**Kick-off: screen-free coding robot for children**

A firm that rents teaching kits to nurseries and schools needs a small wheeled floor robot for children aged four to seven. A child lines up wooden command blocks, shows their barcodes to the robot and starts it, with no screen. Each kit goes to a new class every few weeks, so it will be dropped, pulled apart and cleaned often. We expect to make 5,000 a year.

What it must do:
- Read a block held 60 to 90 mm in front of it. One control starts and stops the program.
- Drive forward, backward and turn on vinyl and short-pile carpet, at 0.1 m/s or more until the cells are down to 1.1 V each.
- Carry 250 g of sensors and decorations.
- Let children take off and refit wheels and drives without tools, with a pull of 25 N at most. It must still hold together when picked up by a wheel.
- Let a drive also work on top of the robot, to turn a decoration.
- Show children what is inside, and look at home beside the wooden blocks.

What it must fit:
- A tray compartment 220 x 220 x 75 mm, with wheels on. At most 650 g with cells.
- Four of the firm's existing sensors at once. Each needs an egg-shaped opening 54 mm long, with end radii of 20 and 15 mm, and has a contact card 10 mm wide and 1.6 mm thick.
- 6 V from AA cells (IEC LR6), reached only with a tool and with no loose small parts when the cells are changed.
- The firm's USB mini-B service leads.

What it must survive:
- A 1,000 mm drop onto a hard floor. Indoor use only.
- EN 71-1 and IEC 62115. Hair and fingers must not reach moving gears.
- Repair by the firm's staff with a screwdriver.

We have an assembly shop with printers, a router, a laser and a small mill, and regular suppliers of turned parts, stampings, circuit boards, rubber, mouldings, castings and springs.

**Design reasoning**

The brief pulls two ways. Children must be able to pull the robot apart, yet it has to survive a 1 m drop and being lifted by a wheel. I start with the loads. I estimate 520 g with cells, and calculate with 575 g to cover what the estimate misses. A drop then brings 0.575 x 9.81 x 1 = 5.6 J. With 250 g centred on top, each wheel carries at most 0.825 x 9.81 / 2 = 4 N.

**Two wheels, and where the cells go**

Four driven wheels would scrub sideways in every turn and double the parts that children can lose. I use two wheels on one axle, 178 mm apart, and let the body rest on fixed skids. Swivelling castors would collect hair and carpet fluff.

The drives are identical plug-in modules, 38 x 18 mm in section and 57 mm long, one from each side. They leave 49 mm between their inner ends. Four AA cells side by side need 60 mm, so they don't fit there. Two rows of two would fit in width, but they would fill the middle of the body and take the loudspeaker's place. The cells therefore lie side by side in the tail. That makes the robot tail-heavy, so it rests 4° nose up on its rear skids, 75 mm behind the axle.

The cell bay hangs 18.9 mm below the axle. With 65 mm wheels its rear end clears the floor by 7 mm; 55 mm wheels would leave about 2 mm. The four sensor openings reach 78 mm fore and aft of the axle, and the body comes out 195 mm long. The centre of the deck stays free for a third motor socket, with the start button ahead of it and the scanner behind a window in the nose.

**Driving until the cells are low**

I allow a drag of 15% of the weight for carpet and skids: 0.825 x 9.81 x 0.15 = 1.2 N, or 1.2 x 0.0325 / 2 = 0.02 N·m a wheel. An N20 gear motor for 6 V and 60 rpm is rated at 0.045 N·m and stalls at 0.17. At 4.4 V it idles at 44 rpm and stalls at 0.125 N·m, which leaves 44 x (1 - 0.02 / 0.125) = 37 rpm, or 0.126 m/s. I set program steps to 0.12 m/s, and the controller corrects each motor's duty for cell voltage and current.

**A wheel that children lean on**

The wheel's middle is 21 mm outboard of the motor's face. On the bare 3 mm shaft, a 100 N knock would bend with 2.1 N·m: 2100 x 32 / (π x 27) = 790 MPa. That rules out pushing wheels onto the motor. Instead an acetal hub runs on a 12 mm journal in two greased bearings of the module's housing and carries the motor, which ribs only keep from turning. The same knock acts 7.4 mm from the housing's mouth, and gives 740 / 116 mm³ = 6 MPa in the journal. With 0.2 mm of play over about 12 mm, the hub tilts less than 1°. A 14 mm flange between the bearings takes the pull when a wheel comes off.

The hub has two pegs, 11.2 mm apart, which drive the wheel without a key. At stall the second peg pushes with 0.17 / 0.0112 = 15 N. The main peg is 12.2 mm thick, the second only 7.2 mm. With two alike, a wheel fitted half a turn round would run 11.2 mm off centre, wobble and leave the floor once a turn; the second hole, 7.4 mm wide, keeps the main peg out. Two tongues in the main peg click 0.5 mm behind bars in the wheel's bore.

**What lets go first**

The wheel should hold about 20 N and the module 12 to 18 N. The wheel then serves as the module's handle, and comes off once the module is in the child's hand. Both are estimates to be tested. The module's catch is a tongue of the base, 15 mm wide and 2 mm thick. Its ridge lies 15 mm from the root and stands 1.05 mm proud, so the worst strain is 3 x 2 x 1.05 / (2 x 15²) = 1.4%. Handbooks allow polycarbonate about 2.4% in repeated snaps, but the slits end in sharp corners: those need radii, and the tongue a life test. The top socket is shallower: its tongue, 1.3 mm thick in the shell's ABS, has its ridge only 7.9 mm from the root. With the play it bends up to 0.83 mm and strains 3 x 1.3 x 0.83 / (2 x 7.9²) = 2.6%, which is high for ABS in daily use. Its thickness and ridge must shrink, by amounts to be worked out, which costs grip; a wider tongue wins some back.

A module turned over still fits. With one pole on each face of its contact card it would run backward, and the robot would spin. Card and sockets therefore carry each pole on both faces, at opposite edges, and the module runs the same way either way up. A resettable fuse on the card protects a stalled motor.

**Materials and moulds**

At 5,000 a year, moulding suits the plastic pieces: it gives repeatable fits and smooth faces that wipe clean. The shell is ABS with 2.2 mm side walls leaning 3°. All its side openings rise from the lower edge, so the mould needs no slides. The base is clear polycarbonate and shows the electronics; acrylic is as clear but too brittle for the drop. It also forms the scanner's window, the skids and the sockets for the modules. One half-housing, used twice, makes a module, so a single mould supplies 20,000 halves a year.

The deck and the wheel faces are 3 mm plywood, laser-cut and varnished, to match the blocks. A printed wood pattern would wear off. Plywood varies in thickness, so nothing that must fit depends on it: each seat has 0.2 mm for glue, and the wheel stops on its moulded eye. The tyre is a 53 x 4 mm rubber ring stretched 7.5% into its groove.

**Wiring, assembly and repair**

One H-shaped board leaves a bay for each module and carries five upright and two angled card sockets. Only three leads run inside the body: battery, loudspeaker and scanner. Their plugs have two, three and four ways, so they can't be swapped, and no lead crosses a moving joint.

The deck is glued into the shell and the light pipe pressed in. With the shell turned over, the button drops in and the board follows on six screws. The base gets its contacts, loudspeaker and scanner, the leads are plugged in, and eight screws close it. Cells and door come next, then the modules and wheels. All 24 body and module screws are the same 2.9 x 9.5 mm. The door's own screw stays captive.

**Check against the brief**

- Size: met, 192 x 195 x 65 mm in 220 x 220 x 75 mm.
- Mass: met by estimate, 520 to 575 g of 650 g; to be weighed.
- Speed: 0.12 m/s planned; to be tested on vinyl and carpet at 4.4 V, turns included.
- Payload: to be tested. The motors have the torque on paper, but 250 g over the front sockets tips the robot onto its front skids and lowers the scanner's view by about 10°.
- Block reading at 60 to 90 mm: to be tested in both attitudes; longer front skids would lessen the tilt.
- Start and stop: met, one button. Only the switch inside stops its travel, so the button sits 0.3 mm below its collar. A hard press still lands on that switch, whose load limit has to be checked.
- Pull of 25 N: about 20 N estimated; to be tested.
- Picked up by a wheel: to be tested. Fully loaded, the catch carries (0.825 - 0.06) x 9.81 = 7.5 N. A tongue 10 mm wide would hold 8 N at its weakest, and any jerk would release it. At 15 mm it holds 8 x 1.5 = 12 N, so it takes a jerk of 12 / 7.5 = 1.6 times the load. Its ridge is only 9 mm wide, since a wider groove would cut into the module's screw recesses. The pull may reach 18 N, so the wheel's 20 N must be shown to stay above it.
- Drive on top: met for fit, missed for daily use. The top tongue's thickness, ridge and width have to be worked out; then its life is to be tested, and its grip when the robot is lifted by that drive.
- Visible works and wooden look: met, by a clear base and modules, and plywood deck and wheel faces.
- Four sensors and USB mini-B: met for fit, with 54 mm openings, 10.3 x 1.9 mm card slots and room for a 10.6 x 8.5 mm plug grip. Only the card sockets' grip is sure to hold a sensor; to be tested.
- 6 V from AA cells, tool access, no loose small parts: met, with four cells in series and a captive door screw.
- Hair and fingers: the gears are in a closed housing; to be confirmed with EN 71-1 and IEC 62115, both to be tested.
- 1,000 mm drop: to be tested, above all on the hub's pegs. The 100 N knock doesn't cover it, as 5.6 J would then need 56 mm of give; the pegs' real load has to be worked out.
- Frequent cleaning: not shown. Some cleaners crack stressed polycarbonate, so the firm's own must be named and tried on the tongues and varnish.
- Screwdriver repair: met for the main board, scanner and whole modules. Deck, wheel faces and loudspeaker are glued, so they are replaced with the shell, wheel or base. Screws form their own threads in plastic, which limits how often a robot can be reopened; the number is to be tested.

One more weak spot stays open. Moves are timed, without encoders, so distance will vary with the floor. The firm has yet to say how much it allows; encoders would reduce it.

All that is open above must be settled before the robot's release, starting with these:

1. Jerk a loaded robot up by one wheel, and check that a drive still comes out before its wheel comes off.
2. Size the top tongue and round the slit ends of the side tongues, as the model that follows has neither change yet, and test the life and grip of both kinds.
3. Let children refit wheels and drives.

design.py (build123d, millimetres) builds the pieces and their assembly, and ends with product, the parts list, where each made piece names the folder of its shop programs. Its other words: bodies: what moves as one, the first standing still; joins: how the copies of a body hold; joints: a tree, each at 0 in the pose drawn; holds_by: the pair that keeps a setting, or hand, or load; stops: copies that meet at the end of a range; rolls: how it runs on the floor; cables: drawn only; order: each copy with the way it comes from, and how far; show: about six seconds of the product at work; along: threaded on before the wire is fixed; yearly: how many are made in a year; spec: the ratings, loads, sizes and flows of such a product; turn: leaves its place by turning; drives: what moves each axis; tools: tool points with their payload; tolerances: datums, sizes and fits that matter, by piece. Part 1 of 2:

FILE: design.py
"""KIBO, a screen-free coding robot: body, two plug-in motor modules and two wheels.

The body's frame has its origin in the middle of the axle: x toward the left wheel, y toward the tail, z up.
"""
from math import asin, cos, radians, sin, tan

from build123d import *


# Moulding
WALL = 2
DRAFT = 1
RIB_DRAFT = 0.6
LEAN = 3  # side walls, wells and steel that shuts on steel
GAP = 0.25  # play of moulded slip fits, a side
RIB = 1.3
SCREW_D, SCREW_L, SCREW_HOLE, SCREW_HEAD = 2.9, 9.5, 3.3, 5.5  # thread-forming pan head
BOSS_D, PILOT_ABS, PILOT_PC = 6.2, 2.4, 2.5

# Shell
HALF_W, HALF_L, BULGE = 73, 97.5, 79.2  # in plan, at the lower edge
CORNER_R, END_R, BULGE_R, BULGE_FLAT, CREASE_R = 19.5, 600, 96, 30, 3
BOTTOM, TOP = -8.5, 23.5
SIDE_WALL, TOP_EDGE_R, DECK_INSET = 2.2, 1.5, 3.8
PLY, PLY_GAP, GLUE = 3, 0.3, 0.2  # each seat is deeper than its plywood by the glue line
SEAT = TOP - PLY - GLUE
CEILING = SEAT - WALL
WINDOW_W, WINDOW_TOP, WINDOW_R, WINDOW_LEAN = 63.6, 14.5, 5, 5
MOTOR_NOTCHES = (61, -0.5, 0.6), (57.6, 5, 3)  # width, top and corner radius of each step
USB_Y, USB_NOTCH_W, USB_NOTCH_TOP, USB_SILL = -59.5, 12.4, 7.2, -1.6  # takes the grip of a mini-B plug, 10.6 x 8.5

# Sockets, start button and indicator
PORT_X, PORT_Y, EGG_L = 38, 44, 19  # centre of the large end, and on to the small one
EGG_R, EGG_TIP_R = 20, 15
WELL_INSET, LOBE_INSET, LOBE_TOP = 0.6, 5.8, 21.5
WELL_FLOOR = 11.5
CARD_Y, CARD_SLOT = 47, 2.4
TOP_PORT_L, TOP_PORT_W = 42, 21.5
TOP_BOSS_L, TOP_BOSS_W, TOP_BOSS_TOP, TOP_BOSS_WALL = 19.6, 13.8, 19, 1.7
TOP_FLOOR, TOP_FLOOR_WALL, TOP_PLAY = 10, 1.5, 0.1  # the well steadies a module within 2 degrees
TOP_CATCH_W, TOP_CATCH_WALL, TOP_CATCH_END, TOP_RIDGE_W = 10, 1.3, SEAT - 0.3, 4
BUTTON_Y, BUTTON_IN_R, BUTTON_R = -30.2, 8.2, 3.2  # centre, inscribed circle and corners of the triangle
COLLAR_WALL, COLLAR_TOP = 2.3, 23.8
BUTTON_WALL, BUTTON_FLANGE, BUTTON_STROKE, BUTTON_PLAY = 1.6, 1.6, 0.25, 0.4
BUTTON_Z = CEILING - BUTTON_PLAY
LAMP_Y, LAMP_COLLAR_D, LAMP_DISH_D, PIPE_D, PIPE_TOP = -71.7, 8.8, 7.6, 4.8, 22.4
PIPE_HOLE, PIPE_HEAD, PIPE_L, PIPE_GRIP = 4, 1.2, 13, 4.7
PIPE_SEAT = PIPE_TOP - PIPE_HEAD

# Wheels
WHEEL_D, WHEEL_W, WHEEL_X, CORD = 65, 13.6, 89, 4
RIM_R, CROWN_R, RIM_LIP = 31.1, 27.6, 2.4
DISC_D, EYE_FACE = 49.6, 5
DISC_SEAT = EYE_FACE - PLY - GLUE
WEB, LEDGE = 2.4, 1.8
PEG_D, PEG_APART, PEG_L = 12.2, 11.2, 8.4
SIDE_PEG_D, SIDE_PEG_L = 7.2, 7.6  # so slim that the main peg can't enter its hole
EYE_D, EYE_PLAY, EYE_MOUTH_R = 17.8, 0.2, 1.5
EYE_BORE = PEG_D + EYE_PLAY
TONGUE_W, TONGUE_SLIT, TONGUE_BACK, TONGUE_CATCH, PEG_CAP = 3.6, 0.8, 3.4, 0.5, 1.4
BAR_Y, BAR_CREST = PEG_D / 2 - TONGUE_CATCH, 0.2  # the bars in the eye, behind which the tongues click
PEG_FLAT = BAR_Y - 0.15
HUB_ANGLE = 3

# Motor module, with x from its inner end
MODULE_L, MODULE_W, MODULE_H, MODULE_WALL, MODULE_X = 55, 38, 18, 1.8, 24.5
SKIRT, BULKHEAD, NOSE_L, NOSE_D = 9.2, 1.5, 2.1, 16
JOURNAL_D, JOURNAL_WALL, JOURNAL_PLAY, HUB_FLANGE_D, HUB_FLANGE, HUB_PLATE, HUB_LAND, END_PLAY = 12, 1.5, 0.2, 14, 1.6, 2.2, 0.5, 0.2
MOTOR_FACE, INNER_BEARING_X, INNER_BEARING, CRADLE_X, GEARBOX_PLAY, CAN_PLAY = 43.5, 45.6, 1.7, 26.5, 0.15, 0.5
HUB_SEAT = WHEEL_X - EYE_FACE - MODULE_X
HUB_BACK = MOTOR_FACE + 1 - HUB_SEAT
HUB_FLANGE_Z = MODULE_L - WALL - END_PLAY - HUB_FLANGE - HUB_SEAT
MODULE_SCREWS, MODULE_PIN_X, MODULE_SCREW_Y, MODULE_SCREW_SEAT = (CRADLE_X, INNER_BEARING_X), 36, 11, 2.6
MODULE_PILOT = SCREW_L - MODULE_SCREW_SEAT + 0.6
DETENT_RAMP, DETENT_LEAD = 40, 25  # degrees of the flank that holds, and of the lead-in
SIDE_DETENT, TOP_DETENT = (25.6, 0.8), (7.9, 0.65)  # x of the ridge's crest, and how deep it catches
CATCH_L, CATCH_W, CATCH_SLIT, SIDE_RIDGE_W = 15, 15, 1.2, 9
CARD_W, CARD_TIP, CARD_FLOAT, CONTACT_BOARD_W, CONTACT_BOARD_L = 10, 0.6, 0.2, 26, 5
CONTACT_BOARD_X = SKIRT + BULKHEAD + 0.15
MOTOR_PAD_X, MOTOR_PAD_Y, MOTOR_TAG_Y, WIRE_HOLE = CONTACT_BOARD_X + 2.3, 8.7, 4, 1

# Base
BASE_FLOOR, BASE_RIM_TOP, BASE_INSET = BOTTOM + WALL, -3, 3.9
CORNER_SCREW, AXLE_SCREW = (58, 80), (67, 25.5)  # one in each corner, and one on each side of each motor socket
BASE_SCREWS = [(s * x, t * y) for x, y in (CORNER_SCREW, AXLE_SCREW) for s in (-1, 1) for t in (-1, 1)]
PITCH = 4  # the cells tip the body back onto its rear skids
SKID_Y, SKID_R, SKID_LEAN = 75, 5, 7
FRONT_SKID = 35, -SKID_Y, -20  # centre of its ball end
REAR_SKID = 42, SKID_Y, (SKID_R - WHEEL_D / 2 + SKID_Y * sin(radians(PITCH))) / cos(radians(PITCH))
SPEAKER_Y, SPEAKER_SEAT, GRILLE_D, GRILLE_PITCH = -38, BASE_FLOOR + 1, 3, 4.9
WINDOW_RIB_X, WINDOW_RIB_H = 26.5, 6
SCANNER_Y, SCANNER_Z = -92.4, 6.5  # front edge and underside of its board
SCANNER_SCREWS = [(x, -78) for x in (-10.5, 10.5)]

# Battery bay for four IEC LR6 cells, door and contacts
CELL_D, CELL_L, CELL_PITCH, CELL_Z = 14.3, 50.3, 15, -9.4
BAY_Y, BAY_W, BAY_L, BAY_CEILING, BAY_RIM = 54.5, 64.6, 60, -2, -16.8
CELLS = [((k - 1.5) * CELL_PITCH, 1 - 2 * (k % 2)) for k in range(4)]  # x, and the end of the bay where its plus lies
DOOR_SCREW_Y, DOOR_BOSS_D, INSERT_D, INSERT_L, KEEPER_D, KEEPER = 21, 8.6, 4, 5.7, 6, 0.6
DOOR_SCREW_L, WAIST_D, WAIST_L = 8, 2.3, 3.5
FORKS = (-12, 67.5), (12, 67.5), (29, 74.5)
HOOK_X, HOOK_W, HOOK_BAR_Y, HOOK_TOE, HOOK_T, HOOK_PLAY, DOOR_SWING, DOOR_RIB = 16, 14, 88, 3.5, 1.8, 0.1, 40, 4
CONTACT_Y, CONTACT_H, CONTACT_SLOT, CONTACT_POST, STRIP = 28, 14, 1, 2.2, 0.4
PLUS_GAP, MINUS_GAP, STUD_D, STUD_H, COIL_D, COIL_TIP_D, COIL_WIRE = 6.3, 9.8, 5, 1.4, 8, 4.6, 0.6
CELL_SHIFT = CONTACT_Y - STRIP - STUD_H - CELL_L / 2  # its spring pushes each cell against the plus stud
COIL_H = CONTACT_Y - STRIP - CELL_L / 2 + CELL_SHIFT
BARB_H, BARB_BITE, BARB_L, TAG_W, TAG_L, TAG_HOLE = 0.45, 0.15, 3, 3.4, 6.4, 1.5
LINK_CONTACTS = (-CELL_PITCH, -1), (CELL_PITCH, -1), (0, 1)  # x, and the end of the bay
END_CONTACTS = (CELLS[0][0], 1), (CELLS[-1][0], 1)  # plus, minus

# Main board and its sockets
PCB, BOARD_Z = 1.6, 4.7
BOARD_TOP = BOARD_Z + PCB
BOARD_HALF_W, BOARD_FRONT, BOARD_REAR, BOARD_NOSE, BOARD_NOSE_W, BOARD_R = 69.4, -68, 58, -74.3, 12, 2
SPINE, BAY_CUT, BOARD_TAB, TOWER_CUT = MODULE_X - 1, 21.5, 31, 6.5
BOARD_SCREWS = [(x, y) for x in (-63.5, 63.5) for y in (-CARD_Y, CARD_Y)] + [(0, -53), (0, 22)]
BOARD_HOLE = 3.2
CARD_PITCH, SOCKET_L, SOCKET_W, SOCKET_H, SOCKET_DEPTH, SOCKET_HOLE = 2.54, 15, 9.4, 10.8, 7, 1
SOCKET_SLOT, SOCKET_CONTACT, CARD_DEPTH = 1.9, 3.2, 6.5  # width of the slot; its contacts and the card's tip from its mouth
UPRIGHT_PINS = [(k * CARD_PITCH, y) for y in (CARD_PITCH, -CARD_PITCH) for k in (-1, 0, 1)]
ANGLED_PINS = [(k * CARD_PITCH, 1.5 + row * CARD_PITCH) for row in (0, 1) for k in (-1, 0, 1)]
UPRIGHT_SOCKETS = [(x, y) for y in (-CARD_Y, CARD_Y) for x in (PORT_X, -PORT_X)] + [(0, 0)]
ANGLED_SOCKETS = [(s * (MODULE_X + CARD_TIP + CARD_DEPTH - SOCKET_H), 0, s * 90) for s in (1, -1)]  # x, y and turn of what hangs under the board
USB_AT = (-64.6, USB_Y, -90)
PLUG_PITCH, PLUG_HOLE, PLUG_BACK, PLUG_Z = 2, 0.75, 8.2, 2.3  # JST PH
BATTERY_PLUG, SPEAKER_PLUG, SCANNER_PLUG = (2, (50, 51, 180)), (3, (56.5, -31, -90)), (4, (36, -60, -90))  # ways, place
SWITCH_W, SWITCH_H, SWITCH_BODY, SWITCH_PX, SWITCH_PY, SWITCH_HOLE = 6, 13, 3.5, 6.5, 4.5, 1.1

# N20 gear motor and loudspeaker
MOTOR_W, MOTOR_H, GEARBOX_L, CAN_L, MOTOR_TAG_L = 12, 10, 9, 15, 3
SHAFT_D, SHAFT_FLAT, SHAFT_L, SHAFT_PRESS, MOTOR_BOSS_D = 3, 2.5, 10, 0.08, 4
SPEAKER_D, SPEAKER_H, SPEAKER_RIM, SPEAKER_GASKET, SPEAKER_TRAY, SPEAKER_FLOOR, SPEAKER_CUP = 28, 5, 2, 0.6, 2.6, 22, 13.5
SPEAKER_TAG_R = (SPEAKER_FLOOR + SPEAKER_CUP) / 4

UP = Align.CENTER, Align.CENTER, Align.MIN
DOWN = Align.CENTER, Align.CENTER, Align.MAX
FOUR_PORTS = [Location((x, s * PORT_Y, 0), (0, 0, 90 - 90 * s)) for s in (-1, 1) for x in (-PORT_X, PORT_X)]


def slope(angle):
    return tan(radians(angle))


def level(z):
    return Plane.XY.offset(z)


def extrude_drafted(amount, angle=DRAFT, mode=Mode.ADD):
    """Extrudes the pending sketch up or down; it narrows by the draft angle as it goes."""
    solids = []
    for solid in extrude(amount=amount, dir=(0, 0, 1), mode=Mode.PRIVATE).solids():
        low, *sides, high = solid.faces().sort_by(Axis.Z)
        root = (low if amount > 0 else high).center()
        solids.append(solid.draft(sides, Plane(root, z_dir=(0, 0, amount)), angle))
    with Locations((0, 0, 0)):
        add(solids, mode=mode)


def edges_at(shape, z):
    return [e for e in shape.edges() if all(abs(e.position_at(t).Z - z) < 1e-4 for t in (0, 0.5, 1))]


def under_board(x, y, turn):
    return Location((x, y, BOARD_Z), (0, 0, turn)) * Rot(0, 180, 0)


# Outlines

def plan(inset=0.0):
    """The body in plan: bowed nose and tail, round corners and a bulge at each wheel."""
    with BuildSketch() as outline:
        Rectangle(2 * (HALF_W - inset), 3 * HALF_L)
        for s in (-1, 1):
            with Locations((0, s * (END_R - HALF_L))):
                Circle(END_R - inset, mode=Mode.INTERSECT)
        fillet(outline.vertices(), CORNER_R - inset)
        with BuildSketch():
            for s, mode in ((1, Mode.ADD), (-1, Mode.INTERSECT)):
                with Locations((s * (BULGE - BULGE_R), 0)):
                    SlotCenterToCenter(BULGE_FLAT, 2 * (BULGE_R - inset), rotation=90, mode=mode)
            Rectangle(3 * BULGE, 1.5 * HALF_L, mode=Mode.INTERSECT)
        fillet(outline.vertices().filter_by(lambda v: BULGE_FLAT < abs(v.Y) < 2 * BULGE_FLAT), CREASE_R + inset)
    return outline.sketch


def egg(inset=0.0):
    """A sensor socket, its small end toward +y."""
    big, small, a = EGG_R - inset, EGG_TIP_R - inset, asin((EGG_R - EGG_TIP_R) / EGG_L)
    (x0, y0), (x1, y1) = (big * cos(a), big * sin(a)), (small * cos(a), EGG_L + small * sin(a))
    with BuildSketch() as outline:
        with BuildLine():
            ThreePointArc((-x0, y0), (0, -big), (x0, y0))
            Line((x0, y0), (x1, y1))
            ThreePointArc((x1, y1), (0, EGG_L + small), (-x1, y1))
            Line((-x1, y1), (-x0, y0))
        make_face()
    return outline.sketch


def triangle(grow=0.0):
    """The start button, pointing to the nose."""
    with BuildSketch() as outline:
        RegularPolygon(BUTTON_IN_R + grow, 3, major_radius=False, rotation=-90)
        fillet(outline.vertices(), BUTTON_R + grow)
    return outline.sketch


def eight(d):
    """Round the wheel's two holes, the second and slimmer one toward +x; d is the width round the first."""
    with BuildSketch() as outline:
        with Locations(Rot(0, 0, 180)):
            Circle(d / 2)
        with Locations((PEG_APART, 0)):
            Circle((d + SIDE_PEG_D - PEG_D) / 2)
    return outline.sketch


def notch(width, top, radius, lean=LEAN, inset=0.0):
    """An opening that rises from the shell's lower edge."""
    half, low, high = width / 2 - inset, BOTTOM - 1, top - inset
    foot, head = half + slope(lean), half - (high - BOTTOM) * slope(lean)
    with BuildSketch() as outline:
        Polygon((-foot, low), (foot, low), (head, high), (-head, high), align=None)
        fillet(outline.vertices().group_by(Axis.Y)[-1], radius - inset)
    return outline.sketch


def ridge(x, depth, root, room=0.0):
    """A catch in section, along the module and out from its axis; with room, the groove that it clicks into."""
    crest, hold, lead = MODULE_H / 2 - depth - room, 1 / slope(DETENT_RAMP), 1 / slope(DETENT_LEAD)
    start, end = x + room * hold, x + 0.25 + 4 * room
    with BuildSketch() as outline:
        Polygon((start, crest), (end, crest), (end + (root - crest) * lead, root), (start - (root - crest) * hold, root), align=None)
    return outline.sketch


def wall_openings(inset=0.0, usb_top=USB_NOTCH_TOP):
    """The scanner window, the steps round both motor sockets and the USB notch, through the side wall."""
    with BuildPart() as openings:
        with BuildSketch(Plane.XZ.offset(HALF_L + 1)):
            add(notch(WINDOW_W, WINDOW_TOP, WINDOW_R, WINDOW_LEAN, inset))
        extrude(amount=-8)
        for s in (-1, 1):
            with BuildSketch(Plane.YZ.offset(s * (BULGE + 1))):
                for step in MOTOR_NOTCHES:
                    add(notch(*step, inset=inset))
            extrude(amount=-s * 8)
        with BuildSketch(Plane.YZ.offset(-HALF_W - 1)):
            with Locations((USB_Y, 0)):
                add(notch(USB_NOTCH_W, usb_top, 1.2, inset=inset))
        extrude(amount=6)
    return openings.part


# Shell

def sensor_lobes():
    """The slotted boss in a sensor socket."""
    with BuildPart() as lobes:
        with BuildSketch(level(WELL_FLOOR)):
            add(egg(LOBE_INSET))
        extrude_drafted(LOBE_TOP - WELL_FLOOR, LEAN)
        with BuildSketch(level(LOBE_TOP)):
            with Locations((0, CARD_Y - PORT_Y)):
                Rectangle(2 * EGG_R, CARD_SLOT)
        extrude_drafted(WELL_FLOOR - LOBE_TOP - 1, RIB_DRAFT, Mode.SUBTRACT)
        slot_faces = lobes.faces().filter_by(lambda f: abs(f.normal_at().Y) > 0.99 and abs(f.center().Y - CARD_Y + PORT_Y) < CARD_SLOT)
        fillet([e for f in slot_faces for e in f.edges() if WELL_FLOOR + 1 < e.center().Z < LOBE_TOP - 1], 1.6)
        fillet(edges_at(lobes, LOBE_TOP), 1.4)
    return lobes.part


def shell_outside():
    """The shell as a solid block, with all that shows from above."""
    lobes = sensor_lobes()
    mouth = 2 * (TOP_PLAY + (SEAT - TOP_FLOOR) * slope(RIB_DRAFT))
    with BuildPart() as outside:
        with BuildSketch(level(BOTTOM)):
            add(plan())
        extrude_drafted(TOP - BOTTOM, LEAN)
        fillet(edges_at(outside, TOP), TOP_EDGE_R)
        with BuildSketch(level(TOP)):
            add(plan(DECK_INSET))
        extrude_drafted(SEAT - TOP, DRAFT, Mode.SUBTRACT)
        with BuildSketch(level(SEAT)):  # wells of the four sensor sockets
            with Locations(*FOUR_PORTS):
                add(egg(WELL_INSET + 1))
        extrude_drafted(WELL_FLOOR - SEAT, LEAN, Mode.SUBTRACT)
        with BuildSketch(level(SEAT)):  # well of the top motor socket
            SlotOverall(MODULE_W + mouth, MODULE_H + mouth)
        extrude_drafted(TOP_FLOOR - SEAT, RIB_DRAFT, Mode.SUBTRACT)
        fillet([e for w in outside.faces().filter_by(Plane.XY).sort_by(SortBy.AREA)[-2].inner_wires() for e in w.edges()], 1)
        with Locations(*FOUR_PORTS):
            add(lobes)
        with BuildSketch(level(TOP_FLOOR)):
            RectangleRounded(TOP_BOSS_L, TOP_BOSS_W, 2.5)
        extrude_drafted(TOP_BOSS_TOP - TOP_FLOOR, 1.5)
        fillet(edges_at(outside, TOP_BOSS_TOP), 1)
        with BuildSketch(level(TOP_BOSS_TOP)):  # card slot with a notch at each end, and two sight holes
            Rectangle(CARD_W + 1, CARD_SLOT)
            with GridLocations(CARD_W - 1, 0, 2, 1):
                Rectangle(2, CARD_SLOT + 2)
            with GridLocations(0, 7, 1, 2):
                Rectangle(2, 1.4)
        extrude_drafted(-TOP_BOSS_WALL - 0.5, 2, Mode.SUBTRACT)
        with BuildSketch(level(SEAT)):  # collars of button and indicator
            with Locations((0, BUTTON_Y)):
                add(triangle(COLLAR_WALL))
            with Locations((0, LAMP_Y)):
                Circle(LAMP_COLLAR_D / 2)
        extrude_drafted(COLLAR_TOP - SEAT)
        fillet([e for e in edges_at(outside, COLLAR_TOP) if e.center().Y > LAMP_Y + LAMP_COLLAR_D], 0.8)
        with Locations((0, LAMP_Y, PIPE_TOP)):
            Cone(PIPE_D / 2 + 0.1, LAMP_DISH_D / 2, COLLAR_TOP - PIPE_TOP, align=UP, mode=Mode.SUBTRACT)
            Cylinder(PIPE_D / 2 + 0.1, PIPE_HEAD, align=DOWN, mode=Mode.SUBTRACT)
    return outside.part


def shell_room():
    """What is hollow under the shell."""
    underside, top_underside = WELL_FLOOR - WALL, TOP_FLOOR - TOP_FLOOR_WALL
    with BuildPart() as room:
        with BuildSketch(level(BOTTOM)):
            add(plan(SIDE_WALL))
        extrude_drafted(CEILING - BOTTOM, LEAN)
        fillet(edges_at(room, CEILING), 1)
        with BuildSketch(level(BOTTOM)):  # room for the scar of the base's gate
            with Locations((0, HALF_L - SIDE_WALL)):
                Rectangle(10, 1)
        extrude_drafted(WALL, LEAN)
        with BuildSketch(level(CEILING)):  # backs of the wells
            with Locations(*FOUR_PORTS):
                add(egg(WELL_INSET + 1 - WALL))
        extrude_drafted(underside - CEILING, LEAN, Mode.SUBTRACT)
        with BuildSketch(level(CEILING)):
            SlotOverall(MODULE_W + 2 * WALL + 1, MODULE_H + 2 * WALL + 1)
        extrude_drafted(top_underside - CEILING, LEAN, Mode.SUBTRACT)
        fillet(edges_at(room, underside), 1.5)
        fillet(edges_at(room, top_underside), 0.5)
        with BuildSketch(level(CEILING)):  # seat of the light pipe
            with Locations((0, LAMP_Y)):
                Circle(LAMP_COLLAR_D / 2)
        extrude_drafted(PIPE_SEAT - PIPE_GRIP - CEILING, LEAN, Mode.SUBTRACT)
        with Locations((0, LAMP_Y, PIPE_SEAT)):
            Cylinder(PIPE_HOLE / 2, PIPE_GRIP, align=DOWN)
        with BuildSketch(level(underside)):  # the card edge sockets stand inside the bosses
            with Locations(*FOUR_PORTS):
                add(egg(LOBE_INSET + WALL))
        extrude_drafted(LOBE_TOP - WELL_FLOOR, LEAN)
        with BuildSketch(level(top_underside)):
            RectangleRounded(TOP_BOSS_L - 2 * TOP_BOSS_WALL, TOP_BOSS_W - 2 * TOP_BOSS_WALL, 0.6)
        extrude_drafted(TOP_BOSS_TOP - TOP_BOSS_WALL - top_underside)
        with BuildSketch(level(CEILING)):
            with Locations((0, BUTTON_Y)):
                add(triangle(GAP))
        extrude_drafted(COLLAR_TOP - CEILING)
    return room.part


def motor_mouths():
    with BuildPart() as mouths:
        for s in (-1, 1):
            with BuildSketch(Plane.YZ.offset(s * (BULGE + 1))):
                SlotOverall(MODULE_W + 2 * GAP, MODULE_H + 2 * GAP)
            extrude(amount=-s * 8)
    return mouths.part


def top_catch_slits():
    """They free a tongue in the front wall of the top socket, and open the floor under its ridge."""
    low, wall, slit = TOP_FLOOR - TOP_FLOOR_WALL, MODULE_H / 2 + TOP_PLAY, CATCH_SLIT + 0.1
    crest_z, crest_y = TOP_FLOOR + TOP_DETENT[0], MODULE_H / 2 - TOP_DETENT[1] - 0.3
    with BuildPart() as window:
        with BuildSketch(Plane.YZ):
            Polygon((-wall, low), (-wall, TOP_FLOOR), (-wall - (crest_z - TOP_FLOOR) * slope(RIB_DRAFT), crest_z), (-crest_y, crest_z),
                    ((crest_z - low) * slope(LEAN) - crest_y, low), align=None)
        extrude(amount=TOP_RIDGE_W, both=True)
        with BuildSketch(level(low)):
            Rectangle(TOP_RIDGE_W + 0.1 + 2 * (crest_z - low) * slope(LEAN), MODULE_W)
        extrude_drafted(SEAT - low, LEAN, Mode.INTERSECT)
    with BuildPart() as slits:
        with BuildSketch(level(low)):
            with Locations((0, -wall - TOP_CATCH_WALL)):
                Rectangle(TOP_CATCH_W + 2 * slit, slit, align=(Align.CENTER, Align.MAX))
                with GridLocations(TOP_CATCH_W + slit, 0, 2, 1):
                    Rectangle(slit, TOP_CATCH_WALL + 1, align=(Align.CENTER, Align.MIN))
        extrude_drafted(SEAT - low, RIB_DRAFT)
        with BuildSketch(Plane.YZ):  # their steel shuts on the well's at a lean
            Polygon((-wall, SEAT), ((SEAT - low) * slope(LEAN) - wall, low), (0, low), (0, SEAT), align=None)
        extrude(amount=TOP_CATCH_W, both=True, mode=Mode.SUBTRACT)
        add(window.part)
    return slits.part


def make_shell():
    outside, room, openings, mouths, slits = shell_outside(), shell_room(), wall_openings(), motor_mouths(), top_catch_slits()
    bosses = BOARD_SCREWS + BASE_SCREWS
    guide_from, guide_to = MODULE_W / 2 + 0.8, BULGE - SIDE_WALL - 1
    with BuildPart() as top_ridge:
        with BuildSketch(Plane((0, 0, TOP_FLOOR), x_dir=(0, 0, 1), z_dir=(1, 0, 0))):
            add(ridge(*TOP_DETENT, MODULE_H / 2 + TOP_CATCH_WALL))
        extrude(amount=TOP_RIDGE_W / 2, both=True)
    with BuildPart() as shell:
        add(outside)
        add(room, mode=Mode.SUBTRACT)
        add([openings, mouths, slits], mode=Mode.SUBTRACT)
        add(top_ridge.part)
        with Locations((0, -MODULE_H / 2, TOP_CATCH_END)):  # the tongue ends clear of the deck
            Box(TOP_CATCH_W + CATCH_SLIT, 2 * (TOP_CATCH_WALL + CATCH_SLIT / 2), PLY, align=UP, mode=Mode.SUBTRACT)
        with BuildSketch(level(CEILING + 0.5)):  # ribs that hold the motor modules down
            with GridLocations(guide_from + guide_to + 0.8, 11, 2, 2):
                Rectangle(guide_to - guide_from + 0.8, RIB)
        extrude_drafted(MODULE_H / 2 + 0.2 - CEILING - 0.5, RIB_DRAFT)
        with BuildSketch(level(CEILING + 0.5)):  # gussets of the screw bosses
            for x, y in bosses:
                tie_to = (BULGE - 0.6 if abs(y) < BULGE_FLAT else HALF_W) - SIDE_WALL - 0.6
                with Locations(((x + (tie_to if x > 0 else -tie_to)) / 2 if x else 0, y)):
                    Rectangle(tie_to - abs(x) if x else 2.2 * BOSS_D, RIB)
        extrude_drafted(-7, RIB_DRAFT)
        with BuildSketch(level(CEILING)):
            with Locations(*bosses):
                Circle(BOSS_D / 2)
        extrude_drafted(BOARD_TOP - CEILING, RIB_DRAFT)
        with Locations(*[(x, y, BOARD_TOP) for x, y in bosses]):
            Cone(PILOT_ABS / 2 + 0.03, PILOT_ABS / 2 - 0.08, CEILING - BOARD_TOP, align=UP, mode=Mode.SUBTRACT)
            Cone(SCREW_D / 2 + 0.1, PILOT_ABS / 2, 0.6, align=UP, mode=Mode.SUBTRACT)
    return shell.part


def make_deck():
    with BuildPart() as deck:
        with BuildSketch():
            add(plan(DECK_INSET + PLY_GAP))
            with Locations(*FOUR_PORTS):
                add(egg(), mode=Mode.SUBTRACT)
            SlotOverall(TOP_PORT_L, TOP_PORT_W, mode=Mode.SUBTRACT)
            with Locations((0, BUTTON_Y)):
                add(triangle(COLLAR_WALL + PLY_GAP), mode=Mode.SUBTRACT)
            with Locations((0, LAMP_Y)):
                Circle(LAMP_COLLAR_D / 2 + PLY_GAP, mode=Mode.SUBTRACT)
        extrude(amount=PLY)
    return deck.part


def make_start_button():
    """Its origin lies on the flange's top. It stands on the switch, with play under the shell, so that no tolerance presses the switch."""
    top, rib_end = TOP - BUTTON_Z, BOARD_TOP + SWITCH_H - BUTTON_Z
    with BuildPart() as button:
        with BuildSketch():
            add(triangle())
        extrude_drafted(top)
        fillet(edges_at(button, top), 0.8)
        with BuildSketch():
            add(triangle(BUTTON_FLANGE))
        extrude_drafted(-BUTTON_FLANGE)
        with BuildSketch(level(-BUTTON_FLANGE)):
            add(triangle(-BUTTON_WALL))
        extrude_drafted(top - BUTTON_WALL + BUTTON_FLANGE, DRAFT, Mode.SUBTRACT)
        with BuildSketch(level(top - BUTTON_WALL)):  # ribs that press the switch
            Rectangle(1.1, 2 * BUTTON_IN_R - 2)
            with Locations((0, 0), (0, 4)):
                Rectangle(2 * BUTTON_IN_R - 1, 1.1)
            with GridLocations(9, 0, 2, 1):
                with Locations((0, 2)):
                    Rectangle(1.1, 4)
        extrude_drafted(rib_end - top + BUTTON_WALL, RIB_DRAFT)
    return button.part


# Base

def skids(wall=0.0):
    """Four tapered feet with ball ends; with a wall, the hollows in them."""
    r, a, top = SKID_R - wall, radians(SKID_LEAN), BASE_FLOOR if wall else BOTTOM
    with BuildPart() as feet:
        for x, y, z in (FRONT_SKID, REAR_SKID):
            touch = r * cos(a), z - r * sin(a)
            with BuildPart(mode=Mode.PRIVATE) as foot:
                with BuildSketch(Plane.XZ):
                    with BuildLine():
                        Polyline((0, z - r), (0, top), (touch[0] + (top - touch[1]) * tan(a), top), touch)
                        RadiusArc(touch, (0, z - r), r)
                    make_face()
                revolve(axis=Axis.Z)
            with Locations((x, y), (-x, y)):
                add(foot.part)
    return feet.part


def troughs(reach=BULGE + 1):
    """The room for both motor modules in the base, open upward."""
    half = MODULE_W / 2 + GAP
    with BuildPart() as room:
        for s in (-1, 1):
            with BuildSketch(Plane.YZ.offset(s * MODULE_X)):
                SlotOverall(2 * half, MODULE_H + 2 * GAP)
                Polygon((-half, 0), (half, 0), (half + 10 * slope(LEAN), 10), (-half - 10 * slope(LEAN), 10), align=None)
            extrude(amount=s * (reach - MODULE_X))
    return room.part


def cell_mark():
    """A cell's outline with its poles, plus toward +y."""
    with BuildSketch() as mark:
        Rectangle(10, 36)
        with Locations((0, 19)):
            Rectangle(4, 2)
        with GridLocations(0, 24, 1, 2):
            Rectangle(6, 1.2, mode=Mode.SUBTRACT)
        with Locations((0, 12)):
            Rectangle(1.2, 6, mode=Mode.SUBTRACT)
    return mark.sketch


def base_pockets():
    """What is hollow in the base from below: the battery bay and the screw towers."""
    back = CONTACT_Y + (BAY_CEILING - BAY_RIM) * slope(RIB_DRAFT)
    with BuildPart() as pockets:
        with BuildSketch(level(BAY_RIM)):
            with Locations((0, BAY_Y)):
                Rectangle(BAY_W - 2 * WALL - 0.2, 2 * (back - CONTACT_POST - 0.2))
            for cells, places in ((2, LINK_CONTACTS), (1, END_CONTACTS)):  # a T-slot for each contact
                for x, end in places:
                    with Locations((x, BAY_Y + end * (back - (CONTACT_SLOT + 0.3) / 2))):
                        Rectangle(cells * CELL_PITCH - CONTACT_POST, CONTACT_SLOT + 0.3)
            for x, plus in CELLS:  # the plus stud lies 0.5 behind lips that only the 5.5 mm nub of an LR6 cell passes, and not its flat end
                for end, gap in ((plus, PLUS_GAP), (-plus, MINUS_GAP)):
                    with Locations((x, BAY_Y + end * (back - CONTACT_POST))):
                        Rectangle(gap, CONTACT_POST)
        extrude_drafted(BAY_CEILING - BAY_RIM, RIB_DRAFT)
        with BuildSketch(level(BAY_CEILING)):
            with Locations(*[Location((x, BAY_Y, 0), (0, 0, 90 - 90 * plus)) for x, plus in CELLS]):
                add(cell_mark())
        extrude(amount=0.3)
        with BuildSketch(level(BOTTOM)):
            with Locations(*BASE_SCREWS):
                Circle(SCREW_HEAD / 2 + 0.9)
        extrude_drafted(BOARD_TOP - WALL - BOTTOM)
        with Locations((0, DOOR_SCREW_Y, BAY_RIM)):  # heat-set insert M3 x 5.7, above the screw's keeper
            Cylinder(INSERT_D / 2, KEEPER + INSERT_L + 1.5, align=UP)
            Cylinder(KEEPER_D / 2 + GAP, KEEPER, align=UP)
    return pockets.part


def hook_wells():
    """Two wells behind the bay, open upward. The door's toes lie on the bars that half close them below."""
    front, depth = BAY_Y + BAY_L / 2, BASE_FLOOR - BAY_RIM + HOOK_PLAY
    with BuildPart() as wells:
        with BuildSketch(level(BASE_FLOOR)):
            with Locations((-HOOK_X, front), (HOOK_X, front)):
                Rectangle(HOOK_W + 2 * (GAP + depth * slope(DRAFT)), HOOK_BAR_Y + HOOK_TOE + 0.6 - front, align=(Align.CENTER, Align.MIN))
        extrude_drafted(-depth)
    return wells.part


def make_base():
    openings, pockets, trough_room, feet, hollows = wall_openings(0.2, USB_SILL), base_pockets(), troughs(), skids(), skids(WALL)
    trough_end, trough_floor = BULGE - 0.8, -MODULE_H / 2 - GAP
    catch_root, catch_tip = MODULE_X + SIDE_DETENT[0] - CATCH_L, CATCH_L + 3
    wells, well_end = hook_wells(), HOOK_BAR_Y + HOOK_TOE + 0.6 + WALL
    with BuildPart() as base:
        with BuildSketch(level(BOTTOM)):  # window and fillers, nearly flush with the shell
            add(plan(0.3))
        extrude_drafted(WINDOW_TOP - BOTTOM, LEAN)
        add(openings, mode=Mode.INTERSECT)
        with BuildSketch(level(BOTTOM)):  # floor and rim, inside the shell's wall
            add(plan(SIDE_WALL + GAP))
        extrude_drafted(BASE_RIM_TOP - BOTTOM, LEAN)
        with BuildSketch(level(WINDOW_TOP)):
            add(plan(BASE_INSET - (WINDOW_TOP - BASE_FLOOR) * slope(RIB_DRAFT)))
        extrude_drafted(BASE_FLOOR - WINDOW_TOP, RIB_DRAFT, Mode.SUBTRACT)
        add(feet)
        add(hollows, mode=Mode.SUBTRACT)

        # Motor sockets
        for s in (-1, 1):
            with BuildSketch(Plane.YZ.offset(s * (MODULE_X - WALL))):
                SlotOverall(MODULE_W + 2 * (GAP + WALL), MODULE_H + 2 * (GAP + WALL))
                split(bisect_by=Plane.XZ.offset(-BOTTOM), keep=Keep.TOP)
            extrude(amount=s * (trough_end - MODULE_X + WALL))
        with BuildSketch(level(BASE_FLOOR)):
            with GridLocations(MODULE_X + BULGE - WALL, 0, 2, 1):
                Rectangle(BULGE - MODULE_X - WALL - 2, MODULE_W + 2 * (GAP + WALL))
        extrude_drafted(1.5 - BASE_FLOOR)
        add(trough_room, mode=Mode.SUBTRACT)
        for s in (-1, 1):  # a sprung tongue, whose ridge clicks into the module's groove; its root lies inboard, so a pull eases it out
            with BuildSketch(level(trough_floor)):
                with Locations((s * (catch_root + (catch_tip + CATCH_SLIT) / 2), 0)):
                    Rectangle(catch_tip + CATCH_SLIT, CATCH_W + 2 * CATCH_SLIT)
                with Locations((s * (catch_root + catch_tip / 2), 0)):
                    Rectangle(catch_tip, CATCH_W, mode=Mode.SUBTRACT)
            extrude(amount=-WALL, mode=Mode.SUBTRACT)
            with BuildSketch(Plane((s * MODULE_X, 0, 0), x_dir=(s, 0, 0), z_dir=(0, s, 0))):
                add(ridge(*SIDE_DETENT, -trough_floor))
            extrude(amount=SIDE_RIDGE_W / 2, both=True)

        # Battery bay, screw towers and the wells for the door's hooks
        with BuildSketch(level(BOTTOM)):
            with Locations((-HOOK_X, well_end), (HOOK_X, well_end)):
                Rectangle(HOOK_W + 2 * (GAP + WALL), well_end - BAY_Y - BAY_L / 2 + 1, align=(Align.CENTER, Align.MAX))
        extrude_drafted(BAY_RIM - WALL - HOOK_PLAY - BOTTOM)
        with Locations((0, HOOK_BAR_Y, BAY_RIM)):
            Box(BAY_W, BAY_L, PLY, align=(Align.CENTER, Align.MAX, Align.MAX), mode=Mode.SUBTRACT)
        for amount in (BAY_CEILING + WALL - BOTTOM, BAY_RIM - BOTTOM):
            with BuildSketch(level(BOTTOM)):
                with Locations((0, BAY_Y)):
                    RectangleRounded(BAY_W, BAY_L, 2.5)
                if amount < 0:
                    with Locations((0, DOOR_SCREW_Y)):
                        Circle(DOOR_BOSS_D / 2)
            extrude_drafted(amount)
        with BuildSketch(level(BASE_FLOOR)):
            with Locations(*BASE_SCREWS):
                Circle(SCREW_HEAD / 2 + 0.9 + WALL)
        extrude_drafted(BOARD_TOP - BASE_FLOOR)
        add([pockets, wells], mode=Mode.SUBTRACT)
        with Locations(*[(x, y, BOARD_TOP) for x, y in BASE_SCREWS]):
            Cylinder(SCREW_HOLE / 2 + 0.15, WALL, align=DOWN, mode=Mode.SUBTRACT)
        with Locations((0, DOOR_SCREW_Y, BASE_FLOOR)):
            Cylinder(SCREW_HOLE / 2, BASE_FLOOR - BAY_RIM, align=DOWN, mode=Mode.SUBTRACT)
        with BuildSketch(level(BAY_CEILING)):  # dividers between the cells, which brace the lips
            with Locations((0, BAY_Y)):
                with GridLocations(CELL_PITCH, 0, 3, 1):
                    Rectangle(RIB, 2 * (CONTACT_Y - CONTACT_POST) + 0.4)
        extrude_drafted(-4.5, RIB_DRAFT)
        with Locations(*[(x, BAY_Y + CONTACT_Y - CONTACT_SLOT / 2, BAY_CEILING) for x, _ in END_CONTACTS]):
            Box(TAG_W + 0.6, CONTACT_SLOT, WALL, align=UP, mode=Mode.SUBTRACT)
        with BuildSketch(level(BAY_CEILING + WALL)):  # forks that grip the battery leads
            with Locations(*FORKS):
                with GridLocations(0, 3.8, 1, 2):
                    Rectangle(1.6, 2.6)
        extrude_drafted(3.5)

        # Speaker seat with its grille
        for outer, inner, top in ((SPEAKER_D / 2 + 1.6, SPEAKER_D / 2 + 0.15, SPEAKER_SEAT + 1.8), (SPEAKER_D / 2 + 1, SPEAKER_D / 2 - SPEAKER_RIM, SPEAKER_SEAT)):
            with Locations((0, SPEAKER_Y, BASE_FLOOR)):
                Cone(outer, outer - 0.1, top - BASE_FLOOR, align=UP)
                Cone(inner, inner + 0.1, top - BASE_FLOOR, align=UP, mode=Mode.SUBTRACT)
        with Locations((0, SPEAKER_Y, BOTTOM)):
            for ring, count in enumerate((1, 7, 14)):
                with PolarLocations(ring * GRILLE_PITCH, count):
                    Cylinder(GRILLE_D / 2, WALL, align=UP, mode=Mode.SUBTRACT)

        # Ribs at the window's foot, and the scanner's cradle
        with BuildSketch(level(BASE_FLOOR)):
            with Locations((0, BASE_INSET - HALF_L + 2)):
                with GridLocations(2 * WINDOW_RIB_X, 0, 2, 1):
                    Rectangle(RIB, 4)
        extrude_drafted(WINDOW_RIB_H, RIB_DRAFT)
        with BuildSketch(level(BASE_FLOOR)):
            with Locations(*[(x, SCANNER_Y + 7.5) for x, _ in SCANNER_SCREWS]):
                Rectangle(RIB, 11)
        extrude_drafted(SCANNER_Z - 8.2 - BASE_FLOOR, RIB_DRAFT)
        with BuildSketch(level(BASE_FLOOR)):
            with Locations(*SCANNER_SCREWS):
                Circle(BOSS_D / 2)
        extrude_drafted(SCANNER_Z - BASE_FLOOR, RIB_DRAFT)
        with Locations(*[(x, y, SCANNER_Z) for x, y in SCANNER_SCREWS]):
            Cone(PILOT_PC / 2 - 0.09, PILOT_PC / 2 + 0.03, SCANNER_Z - BASE_FLOOR, align=DOWN, mode=Mode.SUBTRACT)
            Cone(PILOT_PC / 2, SCREW_D / 2 + 0.1, 0.6, align=DOWN, mode=Mode.SUBTRACT)
    return base.part


def make_battery_door():
    """It is hooked in aslant and swung shut. Its origin lies on the inner face, under the middle of the bay."""
    wall, bar, toe = BAY_L / 2 + GAP, HOOK_BAR_Y - BAY_Y, HOOK_BAR_Y - BAY_Y + HOOK_TOE
    with BuildPart() as door:
        with BuildSketch(Plane.YZ):  # two joggled toes
            Polygon((wall - 2, 0), (wall - 2, -WALL), (bar - 0.2 - WALL * slope(DOOR_SWING), -WALL), (bar - 0.2, 0), (toe, 0), (toe - 0.4, HOOK_T),
                    (wall + HOOK_T * slope(DOOR_SWING), HOOK_T), (wall, 0), align=None)
        extrude(amount=BAY_W / 2, both=True)
        with BuildSketch(level(-WALL)):
            with Locations((-HOOK_X, bar), (HOOK_X, bar)):
                Rectangle(HOOK_W, 20)
        extrude(amount=WALL + HOOK_T, mode=Mode.INTERSECT)
        with BuildSketch():
            RectangleRounded(BAY_W - 0.4, BAY_L - 0.4, 2.3)
            with Locations((0, DOOR_SCREW_Y - BAY_Y + 3)):
                SlotCenterToCenter(6, DOOR_BOSS_D, rotation=90)
            with Locations((0, 0.5 - BAY_L / 2)):
                Trapezoid(2 * DOOR_BOSS_D, 5, 45, rotation=180, align=(Align.CENTER, Align.MIN))
        extrude_drafted(-WALL, LEAN)
        with BuildSketch():  # ribs between the cells
            with GridLocations(CELL_PITCH, 0, 3, 1):
                Rectangle(RIB, CELL_L)
        extrude_drafted(DOOR_RIB)
        with Locations((0, DOOR_SCREW_Y - BAY_Y)):
            Cylinder(SCREW_HOLE / 2, WALL, align=DOWN, mode=Mode.SUBTRACT)
    return door.part


# Motor module

def module_room():
    """What is hollow in half a module, from the skirt to the hub's bore."""
    with BuildPart() as room:
        with BuildSketch(Plane.YZ.offset(-5)):
            SlotOverall(MODULE_W - 2 * MODULE_WALL, MODULE_H - 2 * MODULE_WALL)
        extrude(amount=MODULE_L + 5)
        with BuildSketch():
            for start, end in ((-5, SKIRT), (SKIRT + BULKHEAD, MODULE_L - WALL)):
                with Locations((start, 0)):
                    Rectangle(end - start, 2 * MODULE_W, align=(Align.MIN, Align.CENTER))
        extrude_drafted(MODULE_H, DRAFT, Mode.INTERSECT)
        with Locations((SKIRT + BULKHEAD / 2, 0)):  # the contact board floats in the bulkhead, so the housing bears before its tongue does
            Box(BULKHEAD + 1, CARD_W + 2 * CARD_FLOAT, PCB / 2 + CARD_FLOAT, align=UP)
        with BuildSketch(Plane.YZ.offset(MODULE_L - WALL - 1)):
            Circle((JOURNAL_D + JOURNAL_PLAY) / 2)
            split(bisect_by=Plane.XZ, keep=Keep.BOTTOM)
        extrude(amount=10)
    return room.part


def make_module_half():
    """Two of these, one turned over, make a housing: each has two screws' heads and the others' pilots, one pin and one hole.

    The hub runs in two greased bearings and carries the motor, which the ribs only keep from turning."""
    room, inner = module_room(), MODULE_H / 2 - MODULE_WALL
    board_end, motor_back, gearbox_x = CONTACT_BOARD_X + CONTACT_BOARD_L + 0.15, MOTOR_FACE - GEARBOX_L - CAN_L, MOTOR_FACE - 0.75
    heads, pilots = ([(x, s * MODULE_SCREW_Y) for x in MODULE_SCREWS] for s in (1, -1))
    with BuildPart() as ribs:
        with BuildSketch(level(inner + 1)):
            for x, thickness, width in ((CRADLE_X, RIB + 0.2, MODULE_W), (gearbox_x, RIB + 0.2, 2 * MODULE_SCREW_Y), (INNER_BEARING_X, INNER_BEARING, MODULE_W),
                                        (motor_back - RIB / 2 - CAN_PLAY, RIB + 0.2, 4.4)):
                with Locations((x, 0)):
                    Rectangle(thickness, width)
            with Locations((board_end, 0)):
                with GridLocations(0, CONTACT_BOARD_W - 3, 1, 2):
                    Rectangle(3, 1.6)
            with Locations(*heads):
                Circle(SCREW_HEAD / 2 + 1.8)
            with Locations(*pilots):
                Circle(BOSS_D / 2)
            with Locations((MODULE_PIN_X, MODULE_SCREW_Y), (MODULE_PIN_X, -MODULE_SCREW_Y)):
                Circle(2)
        extrude_drafted(-inner - 1, RIB_DRAFT)
        for x, play in ((CRADLE_X, CAN_PLAY), (gearbox_x, GEARBOX_PLAY)):  # N20 gear motor, 12 x 10
            with BuildSketch(Plane.YZ.offset(x)):
                Trapezoid(MOTOR_W + 2 * play + 0.05, MOTOR_H / 2 + play, 90 - RIB_DRAFT, align=(Align.CENTER, Align.MIN))
            extrude(amount=RIB, both=True, mode=Mode.SUBTRACT)
        with BuildSketch(Plane.YZ.offset(INNER_BEARING_X)):
            Circle((JOURNAL_D + JOURNAL_PLAY) / 2)
        extrude(amount=RIB, both=True, mode=Mode.SUBTRACT)
        with Locations((motor_back - 1, 0)):
            Box(3, MOTOR_W, MOTOR_H / 2 - 1.9, align=UP, mode=Mode.SUBTRACT)
        with Locations((board_end - 1, 0)):
            Box(2, CONTACT_BOARD_W, PCB / 2 + CARD_FLOAT, align=UP, mode=Mode.SUBTRACT)
        with BuildSketch(Plane.YZ):
            SlotOverall(MODULE_W - MODULE_WALL, MODULE_H - MODULE_WALL)
        extrude(amount=MODULE_L, mode=Mode.INTERSECT)
    with BuildPart() as half:
        with BuildSketch(Plane.YZ):
            SlotOverall(MODULE_W, MODULE_H)
        extrude(amount=MODULE_L)
        fillet(half.edges().group_by(Axis.X)[-1], 1.5)
        chamfer(half.edges().group_by(Axis.X)[0], 0.5)
        with BuildSketch():
            Rectangle(MODULE_L, 2 * MODULE_W, align=(Align.MIN, Align.CENTER))
        extrude_drafted(MODULE_H, DRAFT, Mode.INTERSECT)
        with BuildPart():  # nose that lengthens the outer bearing
            with BuildSketch(Plane.YZ.offset(MODULE_L - 1)):
                Circle(NOSE_D / 2)
            extrude(amount=NOSE_L + 1)
            with BuildSketch():
                Rectangle(MODULE_L + NOSE_L, MODULE_W, align=(Align.MIN, Align.CENTER))
            extrude_drafted(MODULE_H, DRAFT, Mode.INTERSECT)
        add(room, mode=Mode.SUBTRACT)
        add(ribs.part)
        for detent, width in ((SIDE_DETENT, SIDE_RIDGE_W + 2), (TOP_DETENT, TOP_RIDGE_W + 1)):  # a side socket's ridge bridges the narrow groove
            with BuildSketch(Plane.XZ):
                add(ridge(*detent, MODULE_H / 2, room=0.1))
            extrude(amount=width / 2, both=True, mode=Mode.SUBTRACT)
        with Locations(*[(x, y, MODULE_SCREW_SEAT) for x, y in heads]):
            Cone(SCREW_HEAD / 2 + 0.3, SCREW_HEAD / 2 + 0.45, MODULE_H / 2, align=UP, mode=Mode.SUBTRACT)
            Cylinder(SCREW_HOLE / 2, MODULE_SCREW_SEAT, align=DOWN, mode=Mode.SUBTRACT)
        with Locations(*pilots):
            Cone(PILOT_PC / 2 + 0.03, PILOT_PC / 2 - 0.05, MODULE_PILOT, align=UP, mode=Mode.SUBTRACT)
            Cone(SCREW_D / 2 + 0.1, PILOT_PC / 2, 0.6, align=UP, mode=Mode.SUBTRACT)
        with Locations((MODULE_PIN_X, -MODULE_SCREW_Y)):
            Cone(1.05, 1, 4, align=UP, mode=Mode.SUBTRACT)
        with Locations((MODULE_PIN_X, MODULE_SCREW_Y)):
            Cylinder(0.95, 2.5, align=DOWN)
        chamfer(edges_at(half, -2.5), 0.3)
    return half.part


def make_contact_board():
    """Its origin lies on the underside, at the module's inner end."""
    with BuildPart() as board:
        with BuildSketch() as outline:
            with Locations((CONTACT_BOARD_X, 0)):
                Rectangle(CONTACT_BOARD_L, CONTACT_BOARD_W, align=(Align.MIN, Align.CENTER))
                Rectangle(CONTACT_BOARD_X - CARD_TIP, CARD_W, align=(Align.MAX, Align.CENTER))
            fillet(outline.vertices().filter_by(lambda v: abs(v.Y) < CARD_W), 0.5)
            with Locations((MOTOR_PAD_X, MOTOR_PAD_Y), (MOTOR_PAD_X, -MOTOR_PAD_Y)):
                Circle(WIRE_HOLE / 2, mode=Mode.SUBTRACT)
        extrude(amount=PCB)
    return board.part


def hub_cores():
    """What is hollow in the hub, from its back."""
    with BuildPart() as cores:
        with BuildSketch(level(HUB_BACK)):
            Circle(JOURNAL_D / 2 - JOURNAL_WALL)
            Circle(SHAFT_D / 2 + 1.4, mode=Mode.SUBTRACT)
            with PolarLocations(JOURNAL_D / 4, 2):
                Rectangle(JOURNAL_D / 2, 1, mode=Mode.SUBTRACT)
        extrude_drafted(PEG_L - PEG_CAP - HUB_BACK, RIB_DRAFT)
        with BuildSketch(level(HUB_BACK)):  # pressed on the N20 shaft, 3 mm with a flat, while an anvil holds the shaft's inner end
            Circle((SHAFT_D - SHAFT_PRESS) / 2)
            split(bisect_by=Plane.XZ.offset(SHAFT_D / 2 - SHAFT_FLAT + SHAFT_PRESS / 2), keep=Keep.TOP)
        extrude(amount=MOTOR_FACE + SHAFT_L - HUB_SEAT - HUB_BACK + 0.6)
        with Locations((0, 0, HUB_BACK)):
            Cone(SHAFT_D / 2 + 0.3, SHAFT_D / 2 - 0.7, 1, align=UP)
            Cone(0.95, 0.72, PEG_L - PEG_CAP - HUB_BACK, align=UP)
        with BuildSketch(level(HUB_FLANGE_Z)):
            with Locations((PEG_APART, 0)):
                Circle(SIDE_PEG_D / 2 - JOURNAL_WALL)
        extrude_drafted(SIDE_PEG_L - PEG_CAP - HUB_FLANGE_Z, RIB_DRAFT)
        fillet(edges_at(cores, SIDE_PEG_L - PEG_CAP), 1.2)
    return cores.part


def make_hub():
    """Its origin lies on the land that the wheel's eye stops on; the plate stays clear of the plywood."""
    cores, window_h, run = hub_cores(), HUB_PLATE + PEG_L - PEG_CAP, 1 / slope(DETENT_RAMP)
    touch, tip = EYE_FACE + BAR_CREST / 2 - 0.05, PEG_L - PEG_CAP - TONGUE_SLIT
    foot, crest = touch - (BAR_Y - PEG_FLAT) * run, touch + TONGUE_CATCH * run
    with BuildPart() as tongues:  # two of them click behind the bars in the wheel's eye, and draw it against the land
        with BuildSketch(Plane.YZ):
            Polygon((0, -HUB_PLATE), (JOURNAL_D / 2, -HUB_PLATE), (JOURNAL_D / 2, EYE_FACE / 2), (PEG_FLAT, foot - 0.3), (PEG_FLAT, foot),
                    (PEG_D / 2, crest), (PEG_D / 2, crest + 0.15), (PEG_FLAT, tip), (0, tip), align=None)
            mirror(about=Plane.YZ)
        extrude(amount=TONGUE_W / 2, both=True)
        Cylinder(PEG_D / 2, 2 * PEG_L, mode=Mode.INTERSECT)
    with BuildPart() as hub:
        with BuildPart() as peg:  # straight, so that a wheel that is pulled at its rim cocks and holds
            with Locations((0, 0, -HUB_LAND)):
                Cylinder(PEG_D / 2, PEG_L + HUB_LAND, rotation=(0, 0, 180), align=UP)
            fillet(edges_at(peg, PEG_L), 0.8)
        with BuildPart() as peg:
            with Locations((PEG_APART, 0, -HUB_LAND)):
                Cone(SIDE_PEG_D / 2, SIDE_PEG_D / 2 - (SIDE_PEG_L + HUB_LAND) * slope(RIB_DRAFT), SIDE_PEG_L + HUB_LAND, align=UP)
            fillet(edges_at(peg, SIDE_PEG_L), 1.8)
        with BuildSketch(level(-HUB_LAND)):  # flats that pass the bars
            Rectangle(4 * EYE_D, 2 * PEG_FLAT + 0.1)
        extrude_drafted(PEG_L + 1, RIB_DRAFT, Mode.INTERSECT)
        with BuildSketch(level(-HUB_PLATE)):
            with Locations((PEG_APART / 2, 0)):
                SlotCenterToCenter(PEG_APART, EYE_D)
        extrude_drafted(HUB_PLATE - HUB_LAND, 2)
        with Locations((0, 0, -HUB_LAND)):
            Cone(EYE_D / 2 - 0.2, EYE_D / 2 - 0.3, HUB_LAND, rotation=(0, 0, 180), align=UP)
        with Locations((0, 0, HUB_BACK)):  # journal, with the retaining flange between its two bearings
            Cylinder(JOURNAL_D / 2, -HUB_PLATE - HUB_BACK, align=UP)
        with Locations((0, 0, HUB_FLANGE_Z)):
            Cylinder(HUB_FLANGE_D / 2, HUB_FLANGE, align=UP)
        with Locations(*[(0, s * (TONGUE_BACK + EYE_D / 2), -HUB_PLATE) for s in (-1, 1)]):
            Box(TONGUE_W + 2 * TONGUE_SLIT, EYE_D, window_h, align=UP, mode=Mode.SUBTRACT)
        add(tongues.part)
        add(cores, mode=Mode.SUBTRACT)
    return hub.part

# Wheel

def peg_hole(bore):
    """It takes a peg from either face, and has a nearly straight bore and round mouths."""
    r = bore / 2
    with BuildPart() as hole:
        with BuildSketch(Plane.XZ) as section:
            Polygon((0, 0), (r, 0), (r + EYE_FACE * slope(RIB_DRAFT), EYE_FACE - 0.1), (r + (EYE_D - EYE_BORE) / 2 - 1, EYE_FACE + 0.1), (0, EYE_FACE + 0.1), align=None)
            fillet(section.vertices().sort_by_distance((r, EYE_FACE))[0], EYE_MOUTH_R)
            mirror(about=Plane.XZ)
        revolve(axis=Axis.Z)
    return hole.part


def make_wheel_rim():
    """Alike on both faces; its origin lies in the tyre's plane."""
    groove, pocket, crown = (WHEEL_D - CORD) / 2, DISC_D / 2 + PLY_GAP, WHEEL_W / 2
    main_hole, side_hole = peg_hole(EYE_BORE), peg_hole(SIDE_PEG_D + EYE_PLAY)
    with BuildPart() as hole:
        add(main_hole)
        with BuildSketch(Plane.YZ):  # two bars for the hub's tongues, on the parting
            with PolarLocations(BAR_Y + 1, 2):
                Trapezoid(BAR_CREST + 2 / slope(DETENT_RAMP), 1, DETENT_RAMP, rotation=90, align=(Align.CENTER, Align.MIN))
        extrude(amount=EYE_BORE / 2, both=True, mode=Mode.SUBTRACT)
    with BuildPart() as rim:
        with BuildSketch(Plane.XZ) as section:
            Polygon((0, 0), (RIM_R, 0), (RIM_R, RIM_LIP), (RIM_R - 0.15, RIM_LIP + 2.4), (CROWN_R, crown + 0.5), (pocket + 0.1, EYE_FACE), (pocket, DISC_SEAT),
                    (pocket - LEDGE, DISC_SEAT), (pocket - LEDGE - 0.8, WEB / 2), (0, WEB / 2), align=None)
            fillet(section.vertices().sort_by(Axis.Y)[-1], 1.8)
            fillet(section.vertices().sort_by_distance((RIM_R, RIM_LIP + 2.4))[0], 3)
            with Locations((groove, 0)):
                Circle(CORD / 2, mode=Mode.SUBTRACT)
            Polygon((groove, 0), (RIM_R + 1, 0), (RIM_R + 1, CORD / 2 + 0.15), (groove, CORD / 2), align=None, mode=Mode.SUBTRACT)
            mirror(about=Plane.XZ)
        revolve(axis=Axis.Z)
        for s in (-1, 1):
            with BuildSketch():  # the discs lie on a ledge round the eye
                add(eight(EYE_D + 2 * LEDGE))
            extrude_drafted(s * DISC_SEAT, LEAN)
            with BuildSketch():
                add(eight(EYE_D))
            extrude_drafted(s * EYE_FACE)
        with Locations(Rot(0, 0, 180)):
            add(hole.part, mode=Mode.SUBTRACT)
        with Locations((PEG_APART, 0)):
            add(side_hole, mode=Mode.SUBTRACT)
    return rim.part


def make_wheel_disc():
    with BuildPart() as disc:
        with BuildSketch():
            Circle(DISC_D / 2)
            add(eight(EYE_D + 2 * PLY_GAP), mode=Mode.SUBTRACT)
        extrude(amount=PLY)
    return disc.part


# Main board

def plug_pins(ways):
    return [((k - (ways - 1) / 2) * PLUG_PITCH, 0) for k in range(ways)]


def board_outline():
    """An H, with a bay for each motor module, a tab over its socket, notches for the base's towers and a nose under the indicator."""
    notch_x, notch_y = AXLE_SCREW[0] - TOWER_CUT, AXLE_SCREW[1] + TOWER_CUT
    bay = [(BOARD_TAB, SOCKET_L / 2), (SPINE, SOCKET_L / 2), (SPINE, BAY_CUT), (notch_x, BAY_CUT), (notch_x, notch_y), (BOARD_HALF_W, notch_y)]
    side = [(BOARD_NOSE_W / 2, BOARD_NOSE), (BOARD_NOSE_W / 2, BOARD_FRONT), (BOARD_HALF_W, BOARD_FRONT), *[(x, -y) for x, y in bay[::-1]], *bay, (BOARD_HALF_W, BOARD_REAR)]
    with BuildSketch() as outline:
        Polygon(*side, *[(-x, y) for x, y in side[::-1]], align=None)
        fillet(outline.vertices(), BOARD_R)
    return outline.sketch


def make_main_board():
    """The bare board."""
    holes = [(p, BOARD_HOLE) for p in BOARD_SCREWS]
    holes += [((x + u, y + v), SOCKET_HOLE) for x, y in UPRIGHT_SOCKETS for u, v in UPRIGHT_PINS]
    holes += [((s * SWITCH_PX / 2, BUTTON_Y + t * SWITCH_PY / 2), SWITCH_HOLE) for s in (-1, 1) for t in (-1, 1)]
    hanging = [(place, ANGLED_PINS, SOCKET_HOLE) for place in ANGLED_SOCKETS] + [(USB_AT, [(-2.2, 0), (2.2, 0)], 0.9)]
    hanging += [(place, plug_pins(ways), PLUG_HOLE) for ways, place in (BATTERY_PLUG, SPEAKER_PLUG, SCANNER_PLUG)]
    holes += [(tuple((under_board(*place) * Pos(*pin)).position)[:2], d) for place, pins, d in hanging for pin in pins]
    with BuildPart() as board:
        with BuildSketch():
            add(board_outline())
            for d in {d for _, d in holes}:
                with Locations(*[p for p, size in holes if size == d]):
                    Circle(d / 2, mode=Mode.SUBTRACT)
        extrude(amount=PCB)
    return board.part


# Bought parts

def card_slot():
    """The slot of a card edge socket, down from its mouth, less the six contacts that press on the card."""
    with BuildPart() as slot:
        Box(CARD_W + 0.3, SOCKET_SLOT, SOCKET_DEPTH, align=DOWN)
        with BuildSketch():
            Rectangle(CARD_W + 0.3 + 1.2, SOCKET_SLOT + 1.2)
        extrude_drafted(-0.6, 45)
        with Locations((0, 0, -SOCKET_CONTACT)):
            with GridLocations(CARD_PITCH, PCB + 1, 3, 2):
                Box(1, 1, 1, mode=Mode.SUBTRACT)
    return slot.part


def make_upright_socket():
    slot = card_slot()
    with BuildPart() as socket:
        Box(SOCKET_L, SOCKET_W, SOCKET_H, align=UP)
        with Locations((0, 0, SOCKET_H)):
            add(slot, mode=Mode.SUBTRACT)
        with Locations(*UPRIGHT_PINS):
            Box(0.64, 0.64, PCB + 1.4, align=DOWN)
    return socket.part


def make_angled_socket():
    slot = card_slot()
    with BuildPart() as socket:
        Box(SOCKET_L, SOCKET_H, SOCKET_W, align=(Align.CENTER, Align.MAX, Align.MIN))
        with Locations(Location((0, -SOCKET_H, SOCKET_W / 2), (90, 0, 0))):
            add(slot, mode=Mode.SUBTRACT)
        for x, y in ANGLED_PINS:
            with Locations((x, y + 0.32, y + WALL)):
                Box(0.64, y + 0.32, 0.64, align=(Align.CENTER, Align.MAX, Align.MAX))
                Box(0.64, 0.64, y + WALL + PCB + 1.4, align=(Align.CENTER, Align.MAX, Align.MAX))
    return socket.part
